Our group tests sensors and small control programs, and wants a two-wheeled robot to try them on.
It runs indoors on table tops and smooth floors, and the people who program it also repair it.

1. Volume: one a year, built with hand tools from made and bought pieces.
2. Motion: at least 0.2 m/s on the level, up ramps of 10 degrees, and turning on the spot inside a 300 mm circle.
3. Size: at most 210 mm long, 170 mm wide and 140 mm high, wires included, in every position of its moving parts. Mass under 700 g with its cells.
4. Ranging: measure distances from 50 to 250 mm, in any direction up to 80 degrees each side of straight ahead, covering them all in under a second. Later sensors there will add up to 50 g.
5. Other senses: a table edge ahead, a line on the floor, light on the left against light on the right, and an infrared handset behind the robot.
6. Every sensor and motor line can be measured and re-patched by hand, without soldering, while the robot stands on the floor.
7. Supply: rechargeable cells of a common size, two hours' use per charge, changed without taking the robot apart. It recharges within 24 hours from our 12 V plug-in supplies (3.5 x 1.35 mm plug, centre plus), and a reversed plug does no harm.
8. One switch within reach stops everything.
9. Handling: a hand pressing on top with 50 N, a 20 N knock on the distance sensor, 30 N on any plug, switch or connection, and running into a wall at full speed.
10. Maker: a small workshop with printers, lathe, mill, router, saws and a soldering bench. Outside firms do sheet metal, circuit boards, moulding and casting, and catalogue suppliers sell drives, electronics and fasteners.

The designer's answer:

Positions are in mm: x to the robot's left from the centre line, y back from the front edge of the decks, z up from the floor.

**What the ramp and the knocks ask**

1. *Drive torque.* At the mass limit with 50 g of later sensors, 0.75 kg on 10 degrees needs 0.75 × 9.81 × sin 10° = 1.28 N. On 62 mm wheels that is 1.28 × 0.031 / 2 = 0.020 N·m each. I allow 0.005 for rolling, so 0.025 N·m.
2. *Handling.* The hand on top loads the decks, the knock loads the head's brackets, and the thumb loads whatever holds the plugs. For a wall at full speed I take 53 N, an estimate still to be tested.

**Standing and steering on two wheels**

3. *Third support.* Balancing on two wheels would drop the robot whenever an experimental program fails. A swivelling wheel would need its fork and pivot in the 13.4 mm under the deck. A 9.5 mm ball caster fits there and has no heading of its own. It sits at y 148.
4. *Weight on the caster.* Cells and box, 125 g at 59.5 mm behind the axle, give 7.4 kg·mm. Servo, head and a 50 g payload, 121 g at no more than 37.5 mm ahead, give 4.5. The tail stays down at rest; whether it lifts in a hard stop is to be tested.
5. *Gearmotors.* Two 30:1 units lie back to back on one axle line and steer by their speed difference. On 4.9 V I expect 90 rpm unloaded, 0.03 N·m running and 0.06 stalled. The ramp's 0.025 leaves 90 × (1 − 0.025/0.06) = 52 rpm, or 0.17 m/s.
6. *Motor bridges.* A bipolar driver loses about 2 V of the 5, which would cut stall torque to about 0.037 N·m. MOSFET bridges keep nearly all of it.

**Two decks from stock blanks**

7. *Layout.* One plate could hold everything: the 58 mm box beside the 66 mm controller makes 124 mm, inside the width limit. It would no longer come from a 100 x 160 circuit-board blank, and the boards would crowd each other. Two stacked blanks need only holes, a wire slot and one notch.
8. *Gap.* The gearbox cover reaches 16 + 13.75 = 29.75 mm above the lower deck, so the decks stand 30 apart. Each pillar is a 12 mm hexagon joining two M3 screws.
9. *Carrier card.* The controller and connector board sit on a third, shorter blank, one nut's height above the upper deck. Four nuts release them together, and the bow with them.
10. *Strength.* If all 50 N reaches the front card screws at y 56, the upper deck, spanning 140 mm, carries 50 × 46 × 94 / 140 = 1,540 N·mm. Over 93.6 x 1.6 mm that is 39 MPa; phenolic laminate bears about 100.

**One ranger that looks round**

11. *Panning.* Fixed rangers see only along their own beams. One ranger on a standard servo covers 90 degrees each side, and 160 degrees at 300 degrees a second takes 0.53 s.
12. *Mounting.* The servo hangs in a notch at the front, clear of the motors. Two aluminium brackets put the ranger over the pan axis. Under a central 20 N knock each carries 10 N at a 10 mm lever: 100 N·mm over 9 x 1 mm is 67 MPa. A blow at one ear doubles that, still below the sheet's yield of about 190.

**Seeing the floor, the light and the handset**

13. *Table edge.* A proximity module tilted 20 degrees down meets the floor about 46 mm ahead of its lens, or 99 mm ahead of the axle. At 0.29 m/s that gives 0.34 s to stop.
14. *The rest.* The line sensor hangs 5.1 mm above the floor. Two photoresistors face forward outboard of the deck, and the infrared receiver looks back on the centre line.

**Patching from outside**

15. *Interface strip.* All motor lines and all sensor signals except the ranger's end at an upright 20-way strip on the left, behind the tyre. Each way has two sockets and a test pin. Jumpers run from there to the controller for the motors and power. Five sensor signals go by a keyed lead to the connector board, where the ranger's signal plugs in too.
16. *Rail.* One bent rail carries this strip and the flat power strip. It uses a motor screw and a pillar screw, so the deck needs no more holes.

**Cells that come out sideways**

17. *Supply.* Four AA NiMH cells feed the servo directly. A step-up/step-down regulator makes 5 V for the rest, so a sagging pack does not disturb the logic. Nearly flat and with every drive stalled, the pack gives 5 × 1.03 / (0.9 × 3.9) + 0.8 = 2.3 A. The resettable fuse holds 2.5 A at room temperature but less when warm, so its rating beside warm cells has to be worked out.
18. *Charging.* A diode and 39 ohm give (12 − 0.7 − 5.6) / 39 = 0.15 A. Refilling 2,000 mAh with 40% extra takes about 19 hours. The diode blocks a reversed plug.
19. *Way out.* The box is 62 mm across, and the straight gap between right tyre and switch case is 60.9. The tyre stands further out than the switch, so the box slides out 5 degrees aslant. A hook-and-loop pad holds it and a keyed plug frees it.
20. *Stop.* A changeover switch at the right rear connects the cells either to the robot or to the charging socket.

**Making one**

- Decks and card: copper-clad phenolic blanks, drilled and routed. Inside corners are rounded for the cutter.
- Bow: ABS, printed lying on its side so that the layers run round it.
- Brackets and rail: 5052 aluminium, 1 or 1.5 mm, laser-cut, bent and tumbled. Printed plastic at about 50 MPa would need about twice the thickness at the rail's tabs.
- Circuits: an FR4 controller board, and stripboard on a 2.54 mm grid. The bridges' MOSFETs, the charging diode and the resistors are not drawn.
- Bought: gearmotors, wheels, caster, servo, sensors, regulator, cells, box, switch, socket, spacers and fasteners.

**Putting it together**

1. Bolt the light sensors to the lower deck.
2. Push the wheels onto the loose gearmotors, then bolt these down. Add the line sensor and loom clip.
3. Fit both strips to the rail, and the rail to the deck.
4. Fit the switch bracket, caster, switch, socket, receiver and pillars, then the edge sensor.
5. Bolt the servo to the upper deck, plug it in, lower the deck and run the pillars up onto its screws.
6. Fit the loaded card and the bow under its front nuts, then arm, brackets and ranger.
7. Plug in the jumpers and slide in the box.

The edge and line sensors' wires run between the motors, through the clip and back to the strips. The ranger's wires arch over the head with slack for its swing, and pass under the bow.

**Check against the brief**

- One a year, hand tools: met; it goes together with screws, push fits, adhesive and solder.
- Speed and ramp: to be tested. I expect about 0.27 m/s on the level and 0.17 on the ramp. The line sensor clears the foot of a 10 degree ramp by only about 0.8 mm; if it touches there, its 5 mm spacer must be shortened.
- Turning circle: met, about 130 mm radius at the rear corners, where the 300 mm circle allows 150.
- Size: met. Length is about 185 mm with the head square to the side and the rear lead counted; width is 150 and height about 131 to the bow. The limits are 210, 170 and 140.
- Mass: met by estimate, 625 g against 700.
- Ranging, swing and sweep: met on the bought units' ratings, 40 to 300 mm and 90 degrees each side, where 50 to 250 and 80 are asked; the sweep's 0.53 s is inside the one second. The ranger gives a new reading about every 38 ms, so a sweep at full speed samples roughly every 11 degrees. The sweep with 50 g is to be tested.
- Table edge: missed. One sensor near the middle can miss an edge approached at a slant, and nothing watches behind. One sensor ahead of each wheel must replace it, at the cost of another way on the strip and another controller input with its socket. Their places beside the light sensors, and brackets that bear the wall, have to be worked out. A glossy top may also send little light back at 20 degrees, which is to be tested.
- Line, light and handset: fitted, to be tested.
- Patching: met for motor lines at the strip and, once five spare jumpers are added, for all sensor signals. The ranger's moves at the connector board. Moving one of the five signals in the keyed lead means pulling their common plug; each then goes by a jumper of its own from the strip to the connector board, and five spare jumpers, which aren't in the model yet, must come with the robot. The socket strip there has 12 ways for this, as 10 would leave two controller inputs without a socket. The light sensors need an input with a 10 kilohm resistor, A1 to A3. Most of the sensors' supply wires are soldered; whether they need sockets too is a question for the buyer.
- Two hours' use: to be tested; 2,000 mAh at an estimated 0.65 A gives three.
- Cell change, 24-hour charge, reversed plug and single stop: met.
- Hand on top: to be tested. Toward the front of the card it gives at most 39 MPa, because the upper deck soon sags 0.25 mm and rests on the gearboxes. At the rear the lower deck also bends crosswise between pillars and caster, at a stress not yet worked out, and the ranger, which stands higher than the card, is not made to be leaned on. A fixed bow on the front card screws, higher than the head, takes that hand, since 50 N over the head itself, 31.5 mm ahead of the axle, would tip the robot onto its line sensor. The bow stands 15.5 mm behind the axle. Its top, at 131 mm, is 9 above the wires and 9 below the limit. Pressed in the middle it carries 50 × 94.5 / 4 = 1,180 N·mm; over 12 x 5.5 mm that is 20 MPa, where printed ABS bears about 35. Later sensors must stay below its top and within 41 mm of the pan axis.
- Knock on the head: the brackets hold, at 67 MPa for a central blow and 133 at one ear. At one ear, though, 20 N × 18.5 mm = 0.37 N·m exceeds the servo's 0.3, so the head turns and its gears take the shock; to be tested. Plastic teeth could strip, so the servo has metal gears; it may turn under the blow, so it needs no more torque. It weighs 56 g, 14 more than with plastic gears, and the tail still stays down. It is chosen to draw 0.8 A stalled, within the 2.5 − 1.5 = 1.0 A that the fuse leaves it when cool.
- 30 N on connections: to be tested. On the upper socket at the strip's rear end it would bring a rail tab of 1 mm sheet to about its yield stress. The rail is therefore 1.5 mm thick, which brings the tab to about 190 / 1.5² = 84 MPa; the power strip's two screws are 10 mm long, as 8 would not fill their nuts. A push on the switch gives its leg 30 × 19.3 = 580 N·mm; over 11 x 1.5 mm that is 140 MPa, below the sheet's 190.
- Wall at full speed: to be tested. The edge bracket sees 78 MPa in bending, plus a twist of 53 × 9.3 = 490 N·mm that may take it close to yield. The two new edge sensors stand out beside the deck, so their brackets need a sum of their own. With the head turned fully sideways, the arm reaches 17 mm ahead of the deck and touches first; what it and the servo's shaft then bear must be worked out before release.
- Smooth floors only: the caster's shell clears the floor by 1.75 mm, so carpet is a risk.

The model that follows still lacks the two new edge sensors and the five spare jumpers. Both hold up its release, as they answer needs of the brief, and so does the open sum for the arm against a wall.

design.py (build123d, millimetres) builds the pieces and their assembly, and ends with product, the parts list, where each made piece names the folder of its shop programs. Its other words: bodies: what moves as one, the first standing still; joins: how the copies of a body hold; joints: a tree, each at 0 in the pose drawn; couples: gears, screws, belts and cables; rolls: how it runs on the floor; cables: drawn only; order: each copy with the way it comes from, and how far; show: about six seconds of the product at work; along: threaded on before the wire is fixed; yearly: how many are made in a year; spec: the ratings, loads, sizes and flows of such a product; drives: what moves each axis; tools: tool points with their payload. Part 1 of 4:

FILE: design.py
"""A two-wheeled floor robot with stacked decks and a scanning infrared ranger.

x runs crosswise to the robot's left, y back from the front edge of the decks, z up from the floor.
"""
import math

from build123d import *


# ---- Decks and pillars
LAMINATE = 1.6
DECK_W, DECK_L = 100, 160
DECK_GAP = 30
M3_HOLE, M2_HOLE = 3.2, 2.2
PILLAR_INSET = 10
PILLAR_AF, PILLAR_L, PILLAR_RISE = 5, 12, 10
OPEN_HOLE_D, OPEN_HOLE_Y = 3, 59
NOTCH_PLAY, NOTCH_R = 0.4, 2.4  # round corners of the servo notch
CARD_Y, CARD_L = 46, 110
CARD_FRONT_BOLT = (40, 56)
CARD_REAR_BOLT = (16, 151)
BOW_H, BOW_W, BOW_T, BOW_FOOT_T, BOW_FOOT_X, BOW_R = 80, 12, 5.5, 3, 35, 4  # it stands on the card's front screws

# ---- Fasteners
PITCHES = {2: 0.4, 2.5: 0.45, 3: 0.5}
HEADS = {2: (4, 1.3, 0.5), 2.5: (5, 1.5, 0.6), 3: (5.6, 1.8, 0.8)}  # ISO 1580: across, high, slot
NUTS = {2: (4, 1.6), 3: (5.5, 2.4)}  # ISO 4032: across flats, high
SUNK_HEAD_D, SUNK_HEAD_H, SUNK_RIM, SUNK_L = 3.8, 1.2, 0.3, 10  # DIN 963 M2
ROUND_HEAD_D, ROUND_HEAD_H = 4, 1.6  # ISO 7045 M2
WASHER_D, WASHER_T = 7, 0.5  # ISO 7089 M3
POST_D, POST_L = 5.4, 5
STRIP_POST_D, STRIP_POST_L = 4, 3

# ---- Wheels, bought with their tyres
AXLE_Y, AXLE_RISE, TRACK = 40.5, 16, 139
TYRE_D, TYRE_W, TYRE_SHOULDER, TYRE_STRETCH = 62, 8, 1.8, 1.2
RIBS, RIB_GAP, RIB_DEPTH = 144, 0.6, 0.4
RIM_D, RIM_BORE = 51, 47.5
RIDGE_W, RIDGE_H = 2.4, 0.8  # keeps the tyre on the rim
SPOKES, SPOKE_ANGLE, SPOKE_T, SPOKE_RECESS = 5, 29, 3, 1.75
SPOKE_ROOT, SPOKE_TIP = 9.5, 4.5
SLIT_W, SLIT_FROM, SLIT_TO = 1.2, 10.5, 21.5
SPOKE_RIB_W, SPOKE_RIB_H = 1, 1
BOSS_R, BOSS_D, BOSS_BORE, BOSS_H = 6.3, 4.6, 3, 1.2
HUB_D, HUB_L, HUB_BLEND, HUB_DISC_D, HUB_SLIT = 7, 8.5, 0.8, 17, 0.6
NOSE_D, NOSE_H = 12, 1.25
HUB_PRESS = 0.06  # the slit hub springs open by this and goes on with 30 to 60 N
PLUG_D, PLUG_L, PLUG_HEAD_H, PLUG_LOBE_D, PLUG_LOBE_R = 3, 2.8, 1.8, 2.6, 1.8

# ---- Gear teeth: 20 degree involute, pinions shifted out and wheels in
PRESSURE_ANGLE, GEAR_SHIFT, BACKLASH = 20, 0.4, 0.04
GEAR_PIN_D, GEAR_PLAY, END_PLAY = 1.5, 0.06, 0.1

# ---- Gearmotor: z outward along the axle from the back of the gearbox, y up
GEARBOX_X = 40
COVER_D, COVER_L, COVER_WALL, COVER_EDGE = 27.5, 19.5, 1.25, 1.2
SHAFT_D, SHAFT_FLAT, SHAFT_END = 4, 3.5, 27  # 4 mm D shaft
E_CLIP_D, E_CLIP_T, E_CLIP_GROOVE = 7, 0.6, 3.2  # DIN 6799: it bears on the bush when the shaft is pushed in
BUSH_D, BUSH_FLANGE_D, BUSH_FROM, BUSH_PROUD = 6, 8, 13, 0.5
FOOT_T, FOOT_W, FOOT_L, FOOT_NECK = 1, 31, 34, 25
FOOT_HOLE_X, FOOT_HOLE_PITCH = 10.5, 24.5
CAN_D, CAN_L, CAN_WALL, CAP_L = 24.2, 27.5, 0.8, 2.5
CAP_BOSS_D, CAP_BOSS_L, TAG_SPREAD, TAG_L = 8, 2, 17, 3
ROTOR_D, ROTOR_L, ROTOR_Z, ROTOR_SHAFT_D, AIR_GAP = 16.6, 12, -19, 2, 0.4
COMMUTATOR_D, COMMUTATOR_L, COMMUTATOR_Z = 4, 4.5, -27.5
BOX_STAGE = (0.3, 12, 28)  # module, pinion, wheel: four stages give 30:1
BOX_PIN_ANGLES, BOX_POST_ANGLES, BOX_POST_R, BOX_POST_D = (30, 90, 150), (225, 315), 9.5, 3
BOX_PLATE_T, BOX_FIRST, BOX_STEP, BOX_WHEEL_T, BOX_GEAR_L, BOX_SLEEVE_D = 1.2, 2, 3, 1.4, 4.6, 2.4

# ---- Caster
CASTER_Y, CASTER_BOLTS, CASTER_SCREW_L = 148, 14, 8
BALL_D, BALL_PLAY = 9.5, 0.1
CASTER_D, CASTER_DOME_D, CASTER_LIP, CASTER_LIP_R = 12.6, 11.2, 3, 0.4  # the dome closes this far past the ball's middle
CASTER_EAR_D, CASTER_EAR_T, CASTER_EAR_BLEND, CASTER_EDGE = 5.6, 2, 6, 0.5

# ---- Servo, standard size: origin on the output axis at the underside of the lugs
HEAD_Y, HEAD_ANGLE, HEAD_SWING = 9, 19, 90
SERVO_L, SERVO_W, SERVO_R, SERVO_OFFSET, SERVO_WALL = 40, 20, 2, -10, 1.2
SERVO_TOP, SERVO_UPPER_SEAM, SERVO_LOWER_SEAM, SERVO_BOTTOM, SEAM = 11, -0.5, -21, -28, 0.25
SERVO_SLOPE_L, SERVO_SLOPE_H = 6, 4.5
LUG_SPAN, LUG_W, LUG_T, LUG_HOLES, LUG_HOLE_D = 56, 18, 2.5, (48, 10), 4
COLLAR_D, COLLAR_TOP_D, COLLAR_H = 14, 11.5, 2
SPACER_D, SPACER_L = 5.5, 7
GROMMET_L, GROMMET_W, GROMMET_H, LEAD_D = 9, 6, 5, 1.2
SERVO_STAGES = ((0.25, 10, 62), (0.3, 10, 50), (0.4, 10, 35), (0.4, 16, 41))  # 278:1
SERVO_WHEEL_Z = ((-2.2, -1), (0.9, 2.2), (6.2, 8.2), (2.6, 6))
SERVO_PINION_Z = ((-2.6, -0.8), (-1, 2.3), (2.2, 8.2), (2.4, 6.2))
BULKHEAD_Z, BRIDGE_D, BRIDGE_Z = -2.5, 7, 0.8
CASE_SCREWS, CASE_BOSS_D, CASE_SCREW_L = (35.2, 15.2), 3.8, 30
SERVO_MOTOR_D, SERVO_BOARD, SERVO_BOARD_Z = 16, (30, 16, 1), -23
POT_SIDE, POT_H, POT_BUSH_D, POT_SHAFT_D = 11, 5, 5.5, 3
OUTPUT_D, OUTPUT_BUSH_D, STOP_R, STOP_D = 7, 8.6, 6.4, 1.6
SPLINE_D, SPLINE_TEETH, SPLINE_L = 6, 25, 4  # 25-tooth servo spline
ARM_SCREW_D, ARM_SCREW_L, SPLINE_TAPPED = 2.5, 8, 7.5

# ---- Head: origin on the pan axis at the top of the arm
ARM_L, ARM_W, ARM_T, ARM_TOP, ARM_HUB_D, ARM_DISC_D = 52, 9, 2.5, 21.3, 10, 14
RANGER_HOLES, RANGER_EAR_D, RANGER_EAR_T = 37, 7.5, 1.5  # Sharp GP2D120 ears
RANGER_W, RANGER_H, RANGER_BODY_T, RANGER_T, HOOD_H = 29, 13, 6.3, 12, 8.4
RANGER_BACK, RANGER_RISE = 6, 10.5
HOODS = ((-6.3, 15, 3.5), (9.5, 7.6, 0.5))  # middle, width, depth: the detector's window, then the emitter's
LENSES = ((-8.5, 3.5), (9.5, 2.5))  # place, depth
HOOD_WALL, HOOD_SEAM_X, LENS_D, LENS_SUNK, LENS_WELL_D = 0.7, 5.2, 5.6, 2.2, 7
JST_W, JST_T, JST_Y, JST_FROM, JST_TO, JST_PITCH = 8, 4.8, -5.6, 4.6, 11.5, 2  # JST PH, 3 ways
JST_PLUG_H, JST_NOTCH = 2.4, (3.2, 1.4)

# ---- Bent brackets: sizes from the outside corner
SHEET, BEND_R = 1, 1
HEAD_BRACKET_W, HEAD_BRACKET_FOOT, HEAD_BRACKET_H, HEAD_SPARE_HOLE_Z = 9, 11.5, 16, 5.2
ANGLE_W, ANGLE_LEG, ANGLE_HOLE, ANGLE_END_R = 10, 12.2, 7.5, 4
ANGLE_R = 2.5  # corners of the other brackets
EDGE_TILT, EDGE_FOOT, EDGE_FOOT_HOLE, EDGE_LEG, EDGE_LEG_HOLE = 20, 11.5, 7, 9, 5.2
EDGE_W, EDGE_T = 8, 1.5  # it meets a wall first
# The switch bracket lies under the nuts of the right rear pillar and of the caster
PANEL_AT, PANEL_T, PANEL_FOOT = (-37.5, 158.5), 1.5, (12.5, 25)  # where its two outer faces would meet
PANEL_EAR, PANEL_ARM_W, PANEL_M2_HOLE = 4, 8, 2.4  # round the pillar's screw; across the caster's nuts
SWITCH_W, SWITCH_LEG, SWITCH_Z = 11, 26, 20  # the lever throws level and stands out of the deck's side
CHARGE_W, CHARGE_LEG, CHARGE_Z = 14, 19, 12  # the socket's face is flush with the deck's rear edge
REMOTE_W, REMOTE_LEG, REMOTE_Z = 7, 13.5, 9.5
# The strip rail runs from the left motor's foot to the left rear pillar, under their nuts
RAIL_X, RAIL_END, RAIL_NOSE, RAIL_R, RAIL_SINK_D = 30, 3.5, 7.5, 2, 3.4  # its inner edge; what stands round its end holes
RAIL_T, RAIL_HOLE, RAIL_TAB_W, RAIL_TAB_H, RAIL_TAB_HOLE = 1.5, 3.4, 7, 10.5, 6.5

# ---- Sensors
EDGE_X, EDGE_Y = -17.3, -2
EDGE_BOARD, EDGE_HOLE_X, EDGE_BODY, EDGE_BODY_X, EDGE_PADS_X = (21.6, 9, 1.2), -8.6, (13.6, 7, 7.5), 0.7, 9.3
LIGHT_X, LIGHT_Y = 46, 23.8
LDR_D, LDR_T, LDR_RISE = 5, 1.8, 1
LINE_X, LINE_Y = -3, 15  # the line sensor hangs on a post, under the three wires that pass the deck below the servo
LINE_BOARD, LINE_OPTIC, LINE_HOLE_X, LINE_PADS_X = (15, 7.6, 1.6), (3.6, 2.9, 1.7), -4.5, 5.5
WIRE_SLOT = (8.5, 3.4)
REMOTE_X, REMOTE_Y, REMOTE_BOARD, REMOTE_HOLE_X, REMOTE_PADS_X = 16, 155, (26, 10, 1.6), -9, 0

# ---- Supply
VOLTS, MOTOR_AMPS, SERVO_AMPS = 4.8, 0.45, 0.8  # four NiMH cells; currents when stalled
RAIL_VOLTS, RAIL_AMPS, REGULATOR_BOARD = 5, 1.03, (15.3, 12.7, 1)  # the regulated rail, with both motors stalled
CELL_D, CELL_L, CELL_PIP_D, CELL_PIP_L, CELL_PITCH, CELL_PLAY = 14.5, 50.5, 5.1, 1.2, 15, 0.12  # IEC R6
TRAY_W, TRAY_L, TRAY_H, TRAY_WALL, TRAY_FLOOR, TRAY_TAG = 62, 58, 15, 1.5, 2, (5, 1, 3)
TRAY_AT, TRAY_PAD, CLIP_L, CLIP_RISE, CONTACT_T = (-17, 100), (50, 25, 2), 8, 2.9, 0.4
TRAY_SKEW, TRAY_PULL = 5, 70  # the box passes aslant between the right tyre and the switch
SWITCH_BUSH_D, SWITCH_BUSH_L, SWITCH_CASE, SWITCH_TAG_PITCH = 6, 9, (13.2, 7.9, 9.7), 4.7
SWITCH_PIVOT, SWITCH_LEVER, SWITCH_THROW, SWITCH_TAG_L = 6.9, 11, 25, 4.2
CHARGE_D, CHARGE_L, CHARGE_FLANGE_D, CHARGE_TAG_L, CHARGE_TAG_PITCH = 8, 12, 10.2, 5, 2.6  # 3.5 x 1.35 socket
FUSE_BODY, FUSE_PITCH, FUSE_LEG_D, FUSE_LEGS, FUSE_SET = (12.8, 3, 8.9), 5.1, 0.5, (7.6, 3), 0.3  # radial
FUSE_AMPS = 2.5  # what it holds

# ---- Stripboards: columns and rows on the 2.54 grid
GRID, GRID_HOLE = 2.54, 1
LIGHT_GRID, LIGHT_HOLE_X, LIGHT_COLUMNS, LDR_ROW = (8, 4), -2 * GRID, (5, 6), 2
STRIP_GRID, STRIP_FACE_X, STRIP_Y, STRIP_BOLT_COLUMNS = (27, 8), 44, 111.7, (1, 25)
WAYS, FIRST_WAY = 20, 4
PIN_ROW, SOCKET_ROWS, FEED_ROW, SERVO_ROW, LOOM_ROW = 0, (2, 3), 4, 6, 7
STRIP_SOCKET_H, LEGEND_W, LEGEND_T = 5, 6, 0.3
JUMPER_D, JUMPER_L, JUMPER_PIN_D, JUMPER_PIN_L = 2.3, 10, 0.6, 3.5
HEADER_BAR, HEADER_PIN, HEADER_OUT, SERVO_PLUG_L, CONTACT_GRIP = 2.5, 0.64, 6, 14, 0.04
SHROUD_T, SHROUD_H, SHROUD_WALL, SHROUD_DEPTH, SHROUD_PLAY, SHROUD_SET = 5, 7, 0.8, 5.5, 0.1, 1
KEY_W, KEY_H, KEYED_PLUG_H = 1, 0.7, 2.5
# Ways of the interface strip, from the front; 1 to 3 and 9 are spare
WAY = {"emitter": 4, "left light": 5, "right light": 6, "edge": 7, "line": 8,
       "remote": 10, "ranger ground": 11, "servo ground": 12, "servo plus": 13, "servo": 14, "left a": 15, "left b": 16,
       "right a": 17, "right b": 18, "plus": 19, "ground": 20}
JUMPERS = [("left a", 1), ("left b", 1), ("right a", 1), ("right b", 1), ("plus", 1), ("plus", 0), ("ground", 1),
           ("servo", 0), ("ranger ground", 0)]
GROUND_LINK = ("ground", "ranger ground", 5)  # from, to, row
EMITTER_LINK = ("plus", "emitter", 1)  # on the inner face
SENSOR_INPUTS = {"left light": "A1", "right light": "A2", "edge": "A3", "line": "A4", "remote": "A7"}

# ---- Connector board: its ways from the robot's right, each with two sockets
LINK_NETS = ("GND", "+5V", "B3", "B2", "B1", "B0", "A0", *SENSOR_INPUTS.values())
LINK_GRID, LINK_AT, LINK_POST_COLUMNS, LINK_WAYS, LINK_FIRST = (19, 7), (-7, 138.8), (1, 17), 12, 3
LINK_WIRE_ROW, LINK_ROWS, LINK_SENSOR_ROW, LINK_JUMPERS = 0, (2, 3), 5, ("A0", "B0")

# ---- Power strip: its columns run back along the deck; places are (column, row)
POWER_GRID, POWER_AT, POWER_POSTS = (20, 8), (30, 111.8), ((1, 1), (18, 2))
PLUS_ROW, GROUND_ROW, PACK_ROW, REGULATOR_COLUMN, BATTERY_COLUMN = 7, 6, 5, 5, 16
POWER_WIRES = {"edge plus": (6, PLUS_ROW), "left light": (7, PLUS_ROW), "right light": (8, PLUS_ROW), "plus": (18, PLUS_ROW),
               "remote plus": (19, PLUS_ROW), "edge ground": (6, GROUND_ROW), "line": (7, GROUND_ROW),
               "servo ground": (11, GROUND_ROW), "remote ground": (13, GROUND_ROW),
               "ground": (18, GROUND_ROW), "socket sleeve": (19, GROUND_ROW), "servo plus": (12, PACK_ROW),
               "switch common": (19, PACK_ROW), "switch on": (19, 4), "socket pin": (16, 1), "switch off": (19, 0)}

# ---- Controller: origin in the middle of its front edge
CONTROLLER_W, CONTROLLER_L, CONTROLLER_Y = 66, 68, 60
CONTROLLER_POSTS = ((-4, 4), (-28.5, 46.5), (4, 64), (20, 55.5))  # the three beside the terminals and the bridge
DIP_SPAN, DIP_SOCKET_W, DIP_SOCKET_H, DIP_W, DIP_T, DIP_HOLE = 7.62, 10, 4.5, 6.4, 3.3, 0.8
PIC_AT, PIC_PINS, BRIDGE_AT, BRIDGE_PINS = (-8.5, 34), 18, (14.5, 47), 16
TERMINAL_PITCH, TERMINAL_T, TERMINAL_H, TERMINAL_ENTRY, TERMINAL_HOLE = 5, 7.6, 10, 3.8, 1.3
POWER_TERMINAL_AT, MOTOR_TERMINAL_AT = (-27.5, 32), (20, 63)
TO92_D, TO92_H, TO92_RISE, TO92_PITCH, TO92_HOLE = 4.8, 4.8, 6, 1.27, 0.75
TRANSISTORS = [(16.3, 8 + 6 * k) for k in range(4)]
TAPS = {"A0": (1.3, 9), "A1": (1.3, 14), "A2": (1.3, 19), "A3": (1.3, 24),
        "B0": (-19, 44), "B1": (-13, 44), "B2": (-7, 44), "B3": (-1, 44)}
UNDER_TAPS = {"A4": (-7, 64), "A7": (-4, 64)}  # wired from below

# ---- Wiring
WIRE_D, LOOM_D, LOOM_PITCH, WIRE_BEND = 1.3, 1.1, 1.2, 4.5
LOOM_FRONT_Z, LOOM_REAR_Z, SENSOR_LEAD_Z = 41, 43, 36.5  # the layers beside the interface strip
LOOM_CLIP_AT, LOOM_CLIP_D, LOOM_CLIP_W, LOOM_CLIP_T = (19, 62), 6, 10, 1.2
LOOM_CLIP_BASE, LOOM_CLIP_GAP = 15, 1.5
RANGER_SLEEVE = ((33, 68, 82), (37, 70, 63))
INPUT_SLEEVE = ((2, 94, 70.5), (2, 110, 70))
SLEEVE_D, SLEEVE_BORE = 3.7, 3.1

# ---- Sizes that follow
AXLE_Z = TYRE_D / 2
LOWER_TOP = AXLE_Z - AXLE_RISE
DECK_Z = LOWER_TOP - LAMINATE
UPPER_Z = LOWER_TOP + DECK_GAP
UPPER_TOP = UPPER_Z + LAMINATE
CARD_Z = UPPER_TOP + NUTS[3][1]
CARD_TOP = CARD_Z + LAMINATE
CONTROLLER_Z = CARD_TOP + POST_L
LUG_Z = UPPER_TOP + SPACER_L
PLATE_D = COVER_D - 2 * COVER_WALL
FRONT_PLATE_Z = COVER_L - COVER_WALL - BOX_PLATE_T
BOX_CENTRES = BOX_STAGE[0] * (BOX_STAGE[1] + BOX_STAGE[2]) / 2
BOX_PINS = [(BOX_CENTRES * math.cos(math.radians(a)), BOX_CENTRES * math.sin(math.radians(a))) for a in BOX_PIN_ANGLES]
MIDDLE_PIN_X = -SERVO_STAGES[3][0] * sum(SERVO_STAGES[3][1:]) / 2
END_PIN_X = MIDDLE_PIN_X - SERVO_STAGES[2][0] * sum(SERVO_STAGES[2][1:]) / 2
SERVO_AXES = [(END_PIN_X, 0), (MIDDLE_PIN_X, 0), (END_PIN_X, 0), (MIDDLE_PIN_X, 0), (0, 0)]
SERVO_END = SERVO_OFFSET + SERVO_L / 2
SPLINE_Z = SERVO_TOP + COLLAR_H + 0.3
E_CLIP_Z = COVER_L + BUSH_PROUD + END_PLAY
LOOM_Z = LOWER_TOP + LOOM_CLIP_T + LOOM_CLIP_D / 2
RAIL_Z = LOWER_TOP + FOOT_T
CELL_XS = [(k - 1.5) * CELL_PITCH for k in range(4)]
CELL_Z = TRAY_FLOOR + CELL_D / 2
SIDES = (1, -1)
UP = (Align.CENTER, Align.CENTER, Align.MIN)
DOWN = (Align.CENTER, Align.CENTER, Align.MAX)


def grid(size, column, row):
    """A hole of a stripboard, from the board's middle."""
    return ((column - (size[0] - 1) / 2) * GRID, (row - (size[1] - 1) / 2) * GRID)


def way(name, row):
    return grid(STRIP_GRID, FIRST_WAY + WAY[name] - 1, row)


def link_way(net, row):
    return grid(LINK_GRID, LINK_FIRST + LINK_NETS.index(net), row)


def row_of(count, pitch):
    return [(k - (count - 1) / 2) * pitch for k in range(count)]


def dip_pins(pins):
    return [(x, s * DIP_SPAN / 2) for s in SIDES for x in row_of(pins // 2, GRID)]


# ---- Hole patterns in the decks
PILLARS = [(s * (DECK_W / 2 - PILLAR_INSET), y) for y in (PILLAR_INSET, DECK_L - PILLAR_INSET) for s in SIDES]
MOTOR_BOLTS = [(s * (FOOT_HOLE_X + k * FOOT_HOLE_PITCH), AXLE_Y + t * FOOT_HOLE_PITCH / 2) for t in SIDES for s in SIDES for k in (0, 1)]
CASTER_HOLES = [(s * CASTER_BOLTS / 2, CASTER_Y) for s in SIDES]
LIGHT_BOLTS = [(s * LIGHT_X, LIGHT_Y - ANGLE_HOLE) for s in SIDES]
STRIP_HOLES = [grid(STRIP_GRID, column, SOCKET_ROWS[0]) for column in STRIP_BOLT_COLUMNS]
EDGE_BOLT = (EDGE_X, EDGE_Y + EDGE_FOOT_HOLE)
PANEL_PILLAR, RAIL_PILLAR, RAIL_MOTOR_BOLT = PILLARS[3], PILLARS[2], MOTOR_BOLTS[1]
POWER_HOLES = [grid(POWER_GRID, *post) for post in POWER_POSTS]
RAIL_POSTS = [(POWER_AT[0] - y, POWER_AT[1] + x) for x, y in POWER_HOLES]
WIRE_SLOT_AT = (LINE_X - LINE_HOLE_X + LINE_PADS_X, LINE_Y)
LOWER_M3 = [*PILLARS, *MOTOR_BOLTS, *LIGHT_BOLTS, EDGE_BOLT]
LOWER_M2 = [*CASTER_HOLES, (LINE_X, LINE_Y)]
LUG_BOLTS = [(SERVO_OFFSET + s * LUG_HOLES[0] / 2, HEAD_Y + t * LUG_HOLES[1] / 2) for s in SIDES for t in SIDES]
CARD_BOLTS = [(s * x, y) for x, y in (CARD_FRONT_BOLT, CARD_REAR_BOLT) for s in SIDES]
UPPER_M3 = [*PILLARS, *LUG_BOLTS, *CARD_BOLTS]
NOTCH_W, NOTCH_DEPTH = SERVO_L + 2 * NOTCH_PLAY, HEAD_Y + SERVO_W / 2 + NOTCH_PLAY
LINK_HOLES = [(grid(LINK_GRID, column, 0)[0], 0) for column in LINK_POST_COLUMNS]
CARD_POSTS = [*((x, CONTROLLER_Y + y) for x, y in CONTROLLER_POSTS), *((LINK_AT[0] + x, LINK_AT[1]) for x, _ in LINK_HOLES)]
CARD_M3, CARD_M2 = ([(x, y - CARD_Y) for x, y in holes] for holes in (CARD_BOLTS, CARD_POSTS))


# ================================================================ Decks

def make_lower_deck():
    with BuildPart() as deck:
        with BuildSketch():
            Rectangle(DECK_W, DECK_L, align=(Align.CENTER, Align.MIN))
            with Locations(WIRE_SLOT_AT):
                SlotOverall(*WIRE_SLOT, rotation=90, mode=Mode.SUBTRACT)  # the line sensor's wires
        extrude(amount=LAMINATE)
        with Locations(*LOWER_M3):
            Hole(M3_HOLE / 2)
        with Locations(*LOWER_M2):
            Hole(M2_HOLE / 2)
        with Locations((0, OPEN_HOLE_Y)):
            Hole(OPEN_HOLE_D / 2)
    return deck.part


def make_upper_deck():
    with BuildPart() as deck:
        with BuildSketch():
            Rectangle(DECK_W, DECK_L, align=(Align.CENTER, Align.MIN))
            with Locations((SERVO_OFFSET, 0)):
                RectangleRounded(NOTCH_W, 2 * NOTCH_DEPTH, NOTCH_R, mode=Mode.SUBTRACT)
        extrude(amount=LAMINATE)
        with Locations(*UPPER_M3):
            Hole(M3_HOLE / 2)
    return deck.part


def make_carrier_card():
    with BuildPart() as card:
        with BuildSketch():
            Rectangle(DECK_W, CARD_L, align=(Align.CENTER, Align.MIN))
        extrude(amount=LAMINATE)
        with Locations(*CARD_M3):
            Hole(M3_HOLE / 2)
        with Locations(*CARD_M2):
            Hole(M2_HOLE / 2)
    return card.part


def make_guard_bow():
    """It takes a hand on top, and keeps it off the head."""
    with BuildPart() as bow:
        with BuildSketch(Plane.XZ) as section:
            Rectangle(DECK_W, BOW_H, align=(Align.CENTER, Align.MIN))
            with Locations((0, BOW_FOOT_T)):
                Rectangle(DECK_W - 2 * BOW_T, BOW_H - BOW_T - BOW_FOOT_T, align=(Align.CENTER, Align.MIN), mode=Mode.SUBTRACT)
            Rectangle(2 * BOW_FOOT_X, 2 * BOW_FOOT_T, align=(Align.CENTER, Align.MIN), mode=Mode.SUBTRACT)
            fillet(section.vertices().group_by(Axis.Y)[-1] + section.vertices().group_by(Axis.Y)[-2], BOW_R)
        extrude(amount=BOW_W / 2, both=True)
        with Locations(*[(s * CARD_FRONT_BOLT[0], 0) for s in SIDES]):
            Cylinder(M3_HOLE / 2, 3 * BOW_FOOT_T, mode=Mode.SUBTRACT)
    return bow.part


# ================================================================ Fasteners and spacers

def make_screw(d, length):
    across, high, slot = HEADS[d]
    with BuildPart() as screw:
        Cylinder(across / 2, high, align=UP)
        fillet(screw.edges().group_by(Axis.Z)[-1], high / 2)
        Cylinder(d / 2, length, align=DOWN)
        chamfer(screw.edges().group_by(Axis.Z)[0], 0.7 * PITCHES[d])
        with Locations((0, 0, high)):
            Box(across, slot, high / 2, align=DOWN, mode=Mode.SUBTRACT)
    return screw.part


def make_round_screw(d, length):
    with BuildPart() as screw:
        Cylinder(ROUND_HEAD_D / 2, ROUND_HEAD_H, align=UP)
        fillet(screw.edges().group_by(Axis.Z)[-1], 0.7 * ROUND_HEAD_H)
        Cylinder(d / 2, length, align=DOWN)
        chamfer(screw.edges().group_by(Axis.Z)[0], 0.6 * PITCHES[d])
        with Locations((0, 0, ROUND_HEAD_H)), PolarLocations(0, 2, angular_range=180):
            Box(ROUND_HEAD_D / 2, d / 4, ROUND_HEAD_H / 2, align=DOWN, mode=Mode.SUBTRACT)  # cross recess
    return screw.part


def make_sunk_screw():
    with BuildPart() as screw:
        Cylinder(SUNK_HEAD_D / 2, SUNK_RIM, align=DOWN)
        with Locations((0, 0, -SUNK_RIM)):
            Cone(1, SUNK_HEAD_D / 2, SUNK_HEAD_H - SUNK_RIM, align=DOWN)
        Cylinder(1, SUNK_L, align=DOWN)
        chamfer(screw.edges().group_by(Axis.Z)[0], 0.7 * PITCHES[2])
        Box(SUNK_HEAD_D, HEADS[2][2], SUNK_HEAD_H / 2, align=DOWN, mode=Mode.SUBTRACT)
    return screw.part


def hexagon(across, high, bore):
    with BuildPart() as part:
        Cylinder(0.6 * across, high, align=UP)
        chamfer(part.edges().filter_by(GeomType.CIRCLE), 0.09 * across)
        with BuildSketch():
            RegularPolygon(across / 2, 6, major_radius=False)
        extrude(amount=high, mode=Mode.INTERSECT)
        Hole(bore / 2)
    return part.part


def make_nut(d):
    return hexagon(*NUTS[d], d)


def make_pillar():
    return hexagon(PILLAR_AF, PILLAR_L, 3)


def tube(outside, bore, length):
    with BuildPart() as part:
        with BuildSketch():
            Circle(outside / 2)
            Circle(bore / 2, mode=Mode.SUBTRACT)
        extrude(amount=length)
    return part.part


def make_servo_spacer():
    return tube(SPACER_D, M3_HOLE, SPACER_L)


def make_strip_post():
    return tube(STRIP_POST_D, M2_HOLE, STRIP_POST_L)


def make_board_post():
    return tube(POST_D, M2_HOLE, POST_L)


def make_washer():
    return tube(WASHER_D, M3_HOLE, WASHER_T)


def make_loom_clip():
    """A hook on a self-adhesive base. The loom runs along y, and the wires go in one by one from +x."""
    loop = LOOM_CLIP_D / 2 + LOOM_CLIP_T
    with BuildPart() as clip:
        with BuildSketch(Plane.XZ):
            with Locations((0, loop)):
                Circle(loop)
            with Locations((-loop, 0)):
                Rectangle(LOOM_CLIP_BASE, LOOM_CLIP_T, align=(Align.MIN, Align.MIN))
                Rectangle(loop, loop, align=(Align.MIN, Align.MIN))
            with Locations((0, loop)):
                Circle(LOOM_CLIP_D / 2, mode=Mode.SUBTRACT)
            with Locations((0, LOOM_CLIP_T)):
                Rectangle(loop, LOOM_CLIP_GAP, align=(Align.MIN, Align.MIN), mode=Mode.SUBTRACT)
        extrude(amount=LOOM_CLIP_W / 2, both=True)
        fillet(clip.edges().filter_by(Axis.Z).group_by(Axis.X)[-1], 2)
    return clip.part


# ================================================================ Brackets

def bend_start(thick, bend=90):
    """How far from the outside corner the flat ends."""
    return (BEND_R + 1) * thick * math.tan(math.radians(bend / 2))


def tongue(width, start, length, corner, holes):
    """Holes are (x, distance from the corner, diameter)."""
    with BuildSketch() as outline:
        with Locations((0, start)):
            Rectangle(width, length - start, align=(Align.CENTER, Align.MIN))
        fillet(outline.vertices().group_by(Axis.Y)[-1], corner)
        for x, y, d in holes:
            with Locations((x, y)):
                Circle(d / 2, mode=Mode.SUBTRACT)
    return outline.sketch


def bent_leg(width, leg, thick, corner, holes, bend=90):
    """A leg with its bend. The outside corner lies along x, and the foot follows toward +y."""
    lean = Plane(origin=(0, 0, 0), x_dir=(1, 0, 0), z_dir=(0, -math.sin(math.radians(bend)), -math.cos(math.radians(bend))))
    start = bend_start(thick, bend)
    with BuildPart() as part:
        with BuildSketch(lean):
            add(tongue(width, start, leg, corner, holes))
        extrude(amount=-thick)
        with BuildSketch(Plane.XZ.offset(-start)):
            Rectangle(width, thick, align=(Align.CENTER, Align.MIN))
        revolve(axis=Axis((0, start, (BEND_R + 1) * thick), (-1, 0, 0)), revolution_arc=bend)
    return part.part


def angle_bracket(width, foot, leg, thick, corner, foot_holes, leg_holes, bend=90):
    with BuildPart() as bracket:
        with BuildSketch():
            add(tongue(width, bend_start(thick, bend), foot, corner, foot_holes))
        extrude(amount=thick)
        add(bent_leg(width, leg, thick, corner, leg_holes, bend))
    return bracket.part


HEAD_BRACKET = dict(width=HEAD_BRACKET_W, foot=HEAD_BRACKET_FOOT, leg=HEAD_BRACKET_H, thick=SHEET, corner=1,
                    foot_holes=[(0, RANGER_BACK + SHEET, M3_HOLE)],
                    leg_holes=[(0, RANGER_RISE, M3_HOLE), (0, HEAD_SPARE_HOLE_Z, M2_HOLE), (0, HEAD_BRACKET_H, M2_HOLE)])
SENSOR_BRACKET = dict(width=ANGLE_W, foot=ANGLE_LEG, leg=ANGLE_LEG, thick=SHEET, corner=ANGLE_END_R,
                      foot_holes=[(0, ANGLE_HOLE, M3_HOLE)], leg_holes=[(0, ANGLE_HOLE, M3_HOLE)])
EDGE_BRACKET = dict(width=EDGE_W, foot=EDGE_FOOT, leg=EDGE_LEG, thick=EDGE_T, corner=ANGLE_R, bend=90 - EDGE_TILT,
                    foot_holes=[(0, EDGE_FOOT_HOLE, M3_HOLE)], leg_holes=[(0, EDGE_LEG_HOLE, M2_HOLE)])
SWITCH_Y, CHARGE_X = SWITCH_W / 2 - PANEL_FOOT[1], PANEL_FOOT[0] + CHARGE_W / 2
SWITCH_HOLE, CHARGE_HOLE = SWITCH_BUSH_D + 0.2, CHARGE_D + 0.2
EAR_AT, REMOTE_AT, *PANEL_M2 = [(x - PANEL_AT[0], y - PANEL_AT[1]) for x, y in (PANEL_PILLAR, (REMOTE_X, REMOTE_Y), *CASTER_HOLES)]
RAIL_FACE_X = STRIP_FACE_X - LAMINATE
RAIL_TABS = [STRIP_Y + x for x, _ in STRIP_HOLES]


def panel_corners():
    """The switch bracket's foot, clockwise from the socket's leg: x, y and radius. The legs stand on its 1st, 4th and 9th edge."""
    start = bend_start(PANEL_T)
    charge, rear, front = PANEL_FOOT[0], -start, -PANEL_FOOT[1]
    arm, arm_end = REMOTE_AT[1] - start, REMOTE_AT[0] + REMOTE_W / 2
    ear_x, ear_y, switch = EAR_AT[0] - PANEL_EAR, EAR_AT[1] - PANEL_EAR, front + SWITCH_W
    return [(charge, rear, 0), (charge + CHARGE_W, rear, 0), (charge + CHARGE_W, arm, 0), (arm_end - REMOTE_W, arm, 0), (arm_end, arm, 0),
            (arm_end, arm - PANEL_ARM_W, ANGLE_R), (charge, arm - PANEL_ARM_W, 0), (charge, front, ANGLE_R), (start, front, 0), (start, switch, 0),
            (start + PANEL_T, switch, 0), (start + PANEL_T, ear_y, 0), (ear_x, ear_y, ANGLE_R), (ear_x, rear, ANGLE_R)]


def rail_corners():
    """The strip rail's foot, clockwise from its rear end: x, y and radius. The tabs stand on its 6th and 8th edge."""
    edge, (x0, y0), (x1, y1) = RAIL_FACE_X - bend_start(RAIL_T), RAIL_MOTOR_BOLT, RAIL_PILLAR
    tabs = [(edge, y + s * RAIL_TAB_W / 2, 0) for y in RAIL_TABS[::-1] for s in SIDES]
    ear, nose = tabs[0][1] + SHEET, x0 + M3_HOLE
    return [(RAIL_X, y1 + RAIL_END, RAIL_R), (x1 + RAIL_END, y1 + RAIL_END, RAIL_R), (x1 + RAIL_END, ear, RAIL_R), (edge - SHEET, ear, 0),
            (edge - SHEET, ear - SHEET, 0), *tabs, (edge, y0 + RAIL_NOSE, 1), (nose, y0 + RAIL_NOSE, 0), (nose, y0 - RAIL_END, RAIL_R),
            (RAIL_X, y0 - RAIL_END, RAIL_R)]


def flat_foot(corners):
    with BuildSketch() as foot:
        Polygon(*[corner[:2] for corner in corners[::-1]], align=None)
        for x, y, radius in corners:
            if radius:
                fillet(foot.vertices().sort_by_distance((x, y, 0))[0], radius)
    return foot.sketch


def make_head_bracket():
    return angle_bracket(**HEAD_BRACKET)


def make_sensor_bracket():
    return angle_bracket(**SENSOR_BRACKET)


def make_edge_bracket():
    return angle_bracket(**EDGE_BRACKET)


def make_switch_bracket():
    with BuildPart() as bracket:
        with BuildSketch():
            add(flat_foot(panel_corners()))
            with Locations(EAR_AT):
                Circle(M3_HOLE / 2, mode=Mode.SUBTRACT)
            with Locations(*PANEL_M2):
                Circle(PANEL_M2_HOLE / 2, mode=Mode.SUBTRACT)
        extrude(amount=PANEL_T)
        with Locations(Location((0, SWITCH_Y), -90)):
            add(bent_leg(SWITCH_W, SWITCH_LEG, PANEL_T, ANGLE_R, [(0, SWITCH_Z, SWITCH_HOLE)]))
        with Locations(Location((CHARGE_X, 0), 180)):
            add(bent_leg(CHARGE_W, CHARGE_LEG, PANEL_T, ANGLE_R, [(0, CHARGE_Z, CHARGE_HOLE)]))
        with Locations(Location(REMOTE_AT, 180)):
            add(bent_leg(REMOTE_W, REMOTE_LEG, PANEL_T, ANGLE_R, [(0, REMOTE_Z, M3_HOLE)]))
    return bracket.part


def make_strip_rail():
    """It carries the interface strip on two tabs and the power strip on two posts."""
    with BuildPart() as rail:
        with BuildSketch():
            add(flat_foot(rail_corners()))
            with Locations(RAIL_MOTOR_BOLT, RAIL_PILLAR):
                Circle(RAIL_HOLE / 2, mode=Mode.SUBTRACT)
        extrude(amount=RAIL_T)
        with Locations(*[Location((x, y, 0), (180, 0, 0)) for x, y in RAIL_POSTS]):
            CounterSinkHole(M2_HOLE / 2, RAIL_SINK_D / 2, counter_sink_angle=90)
        with Locations(*[Location((RAIL_FACE_X, y), 90) for y in RAIL_TABS]):
            add(bent_leg(RAIL_TAB_W, RAIL_TAB_H, RAIL_T, ANGLE_R, [(0, RAIL_TAB_HOLE, M3_HOLE)]))
    return rail.part


# ================================================================ Wheels and caster

WHEEL_FACE = TYRE_W / 2 - SPOKE_RECESS
WHEEL_BACK = WHEEL_FACE - SPOKE_T
WHEEL_SEAT = GEARBOX_X + SHAFT_END - TRACK / 2


def d_section(diameter, over_flat):
    with BuildSketch() as section:
        Circle(diameter / 2)
        with Locations((over_flat - diameter / 2, 0)):
            Rectangle(diameter, diameter, align=(Align.MIN, Align.CENTER), mode=Mode.SUBTRACT)
    return section.sketch


def make_wheel():
    with BuildPart() as wheel:
        with BuildSketch(Plane.XZ):  # rim, with a ridge for the tyre
            with Locations((RIM_BORE / 2, 0)):
                Rectangle((RIM_D - RIM_BORE) / 2, TYRE_W, align=(Align.MIN, Align.CENTER))
            with Locations((RIM_D / 2, 0)):
                Rectangle(2 * RIDGE_H, RIDGE_W)
        revolve(axis=Axis.Z)
        chamfer(wheel.edges().group_by(Axis.Z)[0] + wheel.edges().group_by(Axis.Z)[-1], 0.3)
        reach = (RIM_BORE + RIM_D) / 4
        with BuildSketch(Plane.XY.offset(WHEEL_FACE)):  # tapered, slit spokes
            Circle(HUB_DISC_D / 2)
            with PolarLocations(0, SPOKES):
                Polygon((0, -SPOKE_ROOT / 2), (reach, -SPOKE_TIP / 2), (reach, SPOKE_TIP / 2), (0, SPOKE_ROOT / 2), align=None)
            with PolarLocations((SLIT_FROM + SLIT_TO) / 2, SPOKES):
                SlotOverall(SLIT_TO - SLIT_FROM, SLIT_W, mode=Mode.SUBTRACT)
        extrude(amount=-SPOKE_T)
        with Locations((0, 0, WHEEL_FACE)):
            Cone(NOSE_D / 2, NOSE_D / 2 - NOSE_H, NOSE_H, align=UP)
        Cylinder(HUB_D / 2, HUB_L, align=DOWN)
        fillet(wheel.edges(Select.LAST).filter_by(GeomType.CIRCLE).group_by(Axis.Z)[-1], HUB_BLEND)
        with BuildSketch(Plane.XY.offset(WHEEL_BACK)):  # a rib along each edge of the spokes, on the inner side
            with PolarLocations(0, SPOKES):
                for inset, mode in ((0, Mode.ADD), (SPOKE_RIB_W, Mode.SUBTRACT)):
                    root, tip = SPOKE_ROOT / 2 - inset, SPOKE_TIP / 2 - inset
                    Polygon((0, -root), (reach, -tip), (reach, tip), (0, root), align=None, mode=mode)
        extrude(amount=-SPOKE_RIB_H)
        with Locations((0, 0, WHEEL_BACK)), PolarLocations(BOSS_R, SPOKES):  # a hollow boss at each root
            Cylinder(BOSS_D / 2, BOSS_H, align=DOWN)
            Cylinder(BOSS_BORE / 2, BOSS_H, align=DOWN, mode=Mode.SUBTRACT)
        with BuildSketch(Plane.XY.offset(WHEEL_SEAT)):  # 4 mm D shaft, pushed home against the shoulder
            add(d_section(SHAFT_D - HUB_PRESS, SHAFT_FLAT - HUB_PRESS))
        extrude(amount=-HUB_L - WHEEL_SEAT, mode=Mode.SUBTRACT)
        with Locations((0, 0, -HUB_L)):
            Cone(SHAFT_D / 2 + 0.4, SHAFT_D / 2 - 0.6, 1, align=UP, mode=Mode.SUBTRACT)  # lead-in
            Box(HUB_D, HUB_SLIT, HUB_L + WHEEL_BACK, align=(Align.MAX, Align.CENTER, Align.MIN), mode=Mode.SUBTRACT)  # slit opposite the flat
        Hole(PLUG_D / 2)
    return wheel.part


def make_hub_plug():
    with BuildPart() as plug:
        with BuildSketch():
            Circle(PLUG_LOBE_R)
            with PolarLocations(PLUG_LOBE_R, 3):
                Circle(PLUG_LOBE_D / 2)
        extrude(amount=PLUG_HEAD_H)
        fillet(plug.edges().group_by(Axis.Z)[-1], 0.5)
        Cylinder(PLUG_D / 2, PLUG_L, align=DOWN)
        chamfer(plug.edges().group_by(Axis.Z)[0], 0.3)
    return plug.part


def make_tyre():
    seat = (RIM_D - TYRE_STRETCH) / 2
    with BuildPart() as tyre:
        with BuildSketch(Plane.XZ) as section:
            with Locations((seat, 0)):
                Rectangle(TYRE_D / 2 - seat, TYRE_W, align=(Align.MIN, Align.CENTER))
            fillet(section.vertices().group_by(Axis.X)[-1], TYRE_SHOULDER)
            with Locations((seat, 0)):
                Rectangle(2 * RIDGE_H, RIDGE_W, mode=Mode.SUBTRACT)
        revolve(axis=Axis.Z)
        with PolarLocations(TYRE_D / 2, RIBS, start_angle=180 / RIBS):
            Box(2 * RIB_DEPTH, RIB_GAP, TYRE_W, mode=Mode.SUBTRACT)
    return tyre.part


def make_caster_housing():
    """A bright metal shell: a two-eared flange, and a bell that closes in a dome round the ball."""
    drop, dome = DECK_Z - BALL_D / 2, CASTER_DOME_D / 2
    lip = (math.sqrt(dome ** 2 - CASTER_LIP ** 2), -drop - CASTER_LIP)
    middle, ear, hole = CASTER_D / 2, CASTER_EAR_D / 2, Vector(CASTER_BOLTS / 2, 0)
    along = ((middle + CASTER_EAR_BLEND) ** 2 - (ear + CASTER_EAR_BLEND) ** 2) / CASTER_BOLTS + CASTER_BOLTS / 4
    blend = Vector(along, math.sqrt((middle + CASTER_EAR_BLEND) ** 2 - along ** 2))
    on_middle, on_ear = blend.normalized() * middle, hole + (blend - hole).normalized() * ear
    with BuildPart() as housing:
        with BuildSketch():  # flange, with a hollow blend from each ear to the middle
            with BuildLine():
                RadiusArc((0, middle), on_middle, middle)
                RadiusArc(on_middle, on_ear, -CASTER_EAR_BLEND)
                RadiusArc(on_ear, (CASTER_BOLTS / 2 + ear, 0), ear)
                mirror(about=Plane.XZ)
                mirror(about=Plane.YZ)
            make_face()
        extrude(amount=-CASTER_EAR_T)
        fillet(housing.edges().group_by(Axis.Z)[0], CASTER_EDGE)
        with BuildSketch(Plane.XZ) as bell:
            with BuildLine():
                Polyline(lip, (0, lip[1]), (0, 0), (dome, 0), (dome, -drop))
                RadiusArc((dome, -drop), lip, dome)
            make_face()
            with Locations((0, -drop - BALL_PLAY / 2)):
                Circle((BALL_D + BALL_PLAY) / 2, mode=Mode.SUBTRACT)
            fillet(bell.vertices().sort_by_distance(lip)[0], CASTER_LIP_R)
        revolve(axis=Axis.Z)
        with Locations(*[(s * CASTER_BOLTS / 2, 0, -CASTER_EAR_T) for s in SIDES]):
            Cylinder(ROUND_HEAD_D / 2 + 0.05, DECK_Z, align=DOWN, mode=Mode.SUBTRACT)  # room for the screw heads
            Hole(M2_HOLE / 2)
    return housing.part


def make_caster_ball():
    with BuildPart() as ball:
        Sphere(BALL_D / 2)
    return ball.part


# ================================================================ Gears

def toothed(module, teeth, shift):
    """An involute outline with its first tooth on +x."""
    alpha = math.radians(PRESSURE_ANGLE)
    pitch = module * teeth / 2
    base, tip, root = pitch * math.cos(alpha), pitch + module * (1 + shift), pitch - module * (1.25 - shift)

    def flank(radius):
        roll = math.acos(min(base / radius, 1))
        half = (math.pi / 2 + 2 * shift * math.tan(alpha) - BACKLASH / 2 / module) / teeth + math.tan(alpha) - alpha - math.tan(roll) + roll
        return (radius * math.cos(half), radius * math.sin(half))

    start = max(base, root - 0.05)
    with BuildSketch() as tooth:
        with BuildLine():
            ThreePointArc(flank(start), flank((2 * start + tip) / 3), flank(tip))
            Line(flank(tip), (flank(tip)[0], 0))
            Line(flank(start), (0.8 * root, 0))
            mirror(about=Plane.XZ)
        make_face()
    with BuildSketch() as outline:
        Circle(root)
        with PolarLocations(0, teeth):
            add(tooth.sketch)
    return outline.sketch


def pinion_of(stage):
    return toothed(stage[0], stage[1], GEAR_SHIFT)


def wheel_of(stage):
    return toothed(stage[0], stage[2], -GEAR_SHIFT)


def compound_gear(wheel, wheel_z, pinion, pinion_z):
    with BuildPart() as gear:
        for outline, (low, high) in ((wheel, wheel_z), (pinion, pinion_z)):
            with BuildSketch(Plane.XY.offset(low)):
                add(outline)
            extrude(amount=high - low)
        Hole((GEAR_PIN_D + GEAR_PLAY) / 2)
    return gear.part


def meshed(axes, stages, last):
    """The angle of each shaft of a train, motor first, so that its teeth fall into those of the next."""
    angles = [last]
    for here, there, (_, pinion, wheel) in zip(axes[-2::-1], axes[:0:-1], stages[::-1]):
        line = math.degrees(math.atan2(here[1] - there[1], here[0] - there[0]))
        angles.insert(0, (line + 180 + 180 / pinion - (angles[0] - line) * wheel / pinion) % 360)
    return angles


# ================================================================ Gearmotor, a bought unit

CAN_END = -FOOT_T - CAN_L
CAP_END = CAN_END - CAP_L


def make_motor_foot():
    with BuildPart() as foot:
        with BuildSketch(Plane.YZ) as section:
            Polygon((-AXLE_RISE, -FOOT_L), (FOOT_T - AXLE_RISE, -FOOT_L), (FOOT_T - AXLE_RISE, -FOOT_T), (FOOT_NECK, -FOOT_T),
                    (FOOT_NECK, 0), (-AXLE_RISE, 0), align=None)
            fillet(section.vertices().sort_by_distance((-AXLE_RISE, 0))[0], 1.5 * FOOT_T)
            fillet(section.vertices().sort_by_distance((FOOT_T - AXLE_RISE, -FOOT_T))[0], 0.5 * FOOT_T)
        extrude(amount=FOOT_W / 2, both=True)
        with BuildSketch():
            Circle(FOOT_NECK / 2)
            Rectangle(FOOT_NECK, AXLE_RISE, align=(Align.CENTER, Align.MAX))
            with Locations((0, -AXLE_RISE)):
                Rectangle(FOOT_W, 3 * FOOT_T, align=(Align.CENTER, Align.MIN))
            Circle(BUSH_D / 2, mode=Mode.SUBTRACT)
        extrude(amount=-FOOT_L, mode=Mode.INTERSECT)
        with BuildSketch(Plane.XZ.offset(AXLE_RISE)):
            with Locations((0, FOOT_HOLE_X + FOOT_HOLE_PITCH / 2 - GEARBOX_X)):
                with GridLocations(FOOT_HOLE_PITCH, FOOT_HOLE_PITCH, 2, 2):
                    Circle(M3_HOLE / 2)
        extrude(amount=-FOOT_T, mode=Mode.SUBTRACT)
    return foot.part


def make_motor_can():
    with BuildPart() as can:
        with Locations((0, 0, -FOOT_T)):
            Cylinder(CAN_D / 2, CAN_L, align=DOWN)
            fillet(can.edges().group_by(Axis.Z)[-1], CAN_WALL)
            Cylinder(BUSH_D / 2, FOOT_T, align=UP)  # front bearing
        with Locations((0, 0, -FOOT_T - CAN_WALL)):
            Cylinder(CAN_D / 2 - CAN_WALL, CAN_L, align=DOWN, mode=Mode.SUBTRACT)
        Hole((ROTOR_SHAFT_D + GEAR_PLAY) / 2)
    return can.part


def make_motor_magnets():
    with BuildPart() as magnets:
        with BuildSketch(Plane.XY.offset(ROTOR_Z - 1)):
            Circle(CAN_D / 2 - CAN_WALL)
            Circle(ROTOR_D / 2 + AIR_GAP, mode=Mode.SUBTRACT)
            Rectangle(CAN_D, CAN_D / 4, mode=Mode.SUBTRACT)
        extrude(amount=ROTOR_L + 2)
    return magnets.part


def make_motor_end_cap():
    with BuildPart() as cap:
        with Locations((0, 0, CAN_END)):
            Cylinder(CAN_D / 2, CAP_L, align=DOWN)
            Cylinder(CAP_BOSS_D / 2, CAP_L + CAP_BOSS_L, align=DOWN)
        Hole((ROTOR_SHAFT_D + GEAR_PLAY) / 2)
    return cap.part

def make_motor_brushes():
    with BuildPart() as brushes:
        with PolarLocations(TAG_SPREAD / 2, 2):
            with Locations((0, 0, CAP_END)):
                Box(0.4, 2.4, TAG_L, align=DOWN)  # solder tag
            with Locations((0, COMMUTATOR_D / 2 + 0.15, CAN_END)):
                Box(2, 2, 3.5, align=(Align.CENTER, Align.MIN, Align.MIN))
                with Locations((0, -0.14, 1.5)):
                    Box(TAG_SPREAD / 2 + 1.5, 0.3, 2, align=(Align.MAX, Align.MIN, Align.MIN))  # leaf on the commutator
    return brushes.part


def make_motor_rotor():
    with BuildPart() as rotor:
        with BuildSketch(Plane.XY.offset(ROTOR_Z)):
            Circle(ROTOR_D / 2)
            Circle(ROTOR_D / 2 - 1.2, mode=Mode.SUBTRACT)
            with PolarLocations(ROTOR_D / 2, 3, start_angle=60):
                Rectangle(4, 2, mode=Mode.SUBTRACT)
            with PolarLocations(0, 3):
                Rectangle(ROTOR_D / 2 - 0.6, 2.4, align=(Align.MIN, Align.CENTER))
        extrude(amount=ROTOR_L)
        with Locations((0, 0, BOX_FIRST - 0.3)):
            Cylinder(ROTOR_SHAFT_D / 2, BOX_FIRST - CAP_END + 1, align=DOWN)
        with BuildSketch(Plane.XY.offset(BOX_FIRST - 0.3)):
            add(pinion_of(BOX_STAGE))
        extrude(amount=BOX_WHEEL_T + 0.6)
    return rotor.part


def make_motor_winding():
    with BuildPart() as winding:
        with PolarLocations(4.2, 3):
            with Locations((0, 0, ROTOR_Z + ROTOR_L / 2)):
                Box(4, 6.4, ROTOR_L + 4)
                Box(4, 2.4, ROTOR_L, mode=Mode.SUBTRACT)
        with BuildSketch(Plane.XY.offset(COMMUTATOR_Z)):
            Circle(COMMUTATOR_D / 2)
            Circle(ROTOR_SHAFT_D / 2, mode=Mode.SUBTRACT)
        extrude(amount=COMMUTATOR_L)
    return winding.part


def make_gearbox_frame():
    with BuildPart() as frame:
        for z in (0, FRONT_PLATE_Z):
            with BuildSketch(Plane.XY.offset(z)):
                Circle(PLATE_D / 2)
                Circle(BUSH_D / 2, mode=Mode.SUBTRACT)
            extrude(amount=BOX_PLATE_T)
        for angle in BOX_POST_ANGLES:
            with PolarLocations(BOX_POST_R, 1, start_angle=angle):
                Cylinder(BOX_POST_D / 2, FRONT_PLATE_Z, align=UP)
        for k, (x, y) in enumerate(BOX_PINS):  # gear pins, with a sleeve on each side of the gear
            low = BOX_FIRST + k * BOX_STEP
            with Locations((x, y, 0)):
                Cylinder(GEAR_PIN_D / 2, FRONT_PLATE_Z, align=UP)
                Cylinder(BOX_SLEEVE_D / 2, low - END_PLAY, align=UP)
            with Locations((x, y, FRONT_PLATE_Z)):
                Cylinder(BOX_SLEEVE_D / 2, FRONT_PLATE_Z - low - BOX_GEAR_L - END_PLAY, align=DOWN)
    return frame.part


def make_gearbox_gear():
    return compound_gear(wheel_of(BOX_STAGE), (0, BOX_WHEEL_T), pinion_of(BOX_STAGE), (BOX_WHEEL_T, BOX_GEAR_L))


def make_gearbox_output():
    low = BOX_FIRST + 3 * BOX_STEP - 0.4
    with BuildPart() as output:
        with BuildSketch(Plane.XY.offset(low)):
            add(wheel_of(BOX_STAGE))
        extrude(amount=BUSH_FROM - END_PLAY - low)
        with Locations((0, 0, low)):
            Cylinder(SHAFT_D / 2, E_CLIP_Z - low, align=UP)
        with Locations((0, 0, E_CLIP_Z)):
            Cylinder(E_CLIP_GROOVE / 2, E_CLIP_T, align=UP)
        with BuildSketch(Plane.XY.offset(E_CLIP_Z + E_CLIP_T)):
            add(d_section(SHAFT_D, SHAFT_FLAT))
        extrude(amount=SHAFT_END - E_CLIP_Z - E_CLIP_T)
        chamfer(output.edges().group_by(Axis.Z)[-1], 0.3)
    return output.part


def make_gearbox_clip():
    with BuildPart() as clip:
        with BuildSketch(Plane.XY.offset(E_CLIP_Z)):
            Circle(E_CLIP_D / 2)
            Circle(E_CLIP_GROOVE / 2, mode=Mode.SUBTRACT)
            Rectangle(E_CLIP_D, 0.85 * E_CLIP_GROOVE, align=(Align.MIN, Align.CENTER), mode=Mode.SUBTRACT)
        extrude(amount=E_CLIP_T)
    return clip.part


def make_gearbox_bush():
    with BuildPart() as bush:
        with Locations((0, 0, COVER_L + BUSH_PROUD)):
            Cylinder(BUSH_D / 2, COVER_L + BUSH_PROUD - BUSH_FROM, align=DOWN)
            Cylinder(BUSH_FLANGE_D / 2, COVER_WALL + BUSH_PROUD, align=DOWN)
            Hole((SHAFT_D + GEAR_PLAY) / 2)
    return bush.part


def make_gearbox_cover():
    with BuildPart() as cover:
        Cylinder(COVER_D / 2, COVER_L, align=UP)
        fillet(cover.edges().group_by(Axis.Z)[-1], COVER_EDGE)
        Cylinder(PLATE_D / 2, COVER_L - COVER_WALL, align=UP, mode=Mode.SUBTRACT)
        Hole(BUSH_FLANGE_D / 2 + 0.2)
    return cover.part


# ================================================================ Servo, a bought unit

CASE_CORNERS = [(SERVO_OFFSET + s * CASE_SCREWS[0] / 2, t * CASE_SCREWS[1] / 2) for s in SIDES for t in SIDES]
BULKHEAD_UNDER = BULKHEAD_Z - SERVO_WALL
ROOF_Z = SERVO_TOP - SERVO_WALL
PIN_TOP = SERVO_WHEEL_Z[2][1] + 2


def case_section(low, high):
    """A length of the servo's case, with broken edges at its seams."""
    with BuildPart() as section:
        with BuildSketch(Plane.XY.offset(low)):
            with Locations((SERVO_OFFSET, 0)):
                RectangleRounded(SERVO_L, SERVO_W, SERVO_R)
        extrude(amount=high - low)
        chamfer(section.edges().group_by(Axis.Z)[0] + section.edges().group_by(Axis.Z)[-1], SEAM)
    return section.part


def case_room(low, high):
    with BuildPart() as room:
        with BuildSketch(Plane.XY.offset(low)):
            with Locations((SERVO_OFFSET, 0)):
                Rectangle(SERVO_L - 2 * SERVO_WALL, SERVO_W - 2 * SERVO_WALL)
            with Locations(*CASE_CORNERS):
                Circle(CASE_BOSS_D / 2, mode=Mode.SUBTRACT)
        extrude(amount=high - low)
    return room.part


def case_slope(inset):
    """What the sloping shoulder takes off the motor end."""
    end = SERVO_END - SERVO_L
    with BuildPart() as wedge:
        with BuildSketch(Plane.XZ):
            with Locations((end, SERVO_TOP - inset)):
                Polygon((0, -SERVO_SLOPE_H), (SERVO_SLOPE_L, 0), (SERVO_SLOPE_L, SERVO_SLOPE_H), (0, SERVO_SLOPE_H), align=None)
        extrude(amount=SERVO_W, both=True)
    return wedge.part
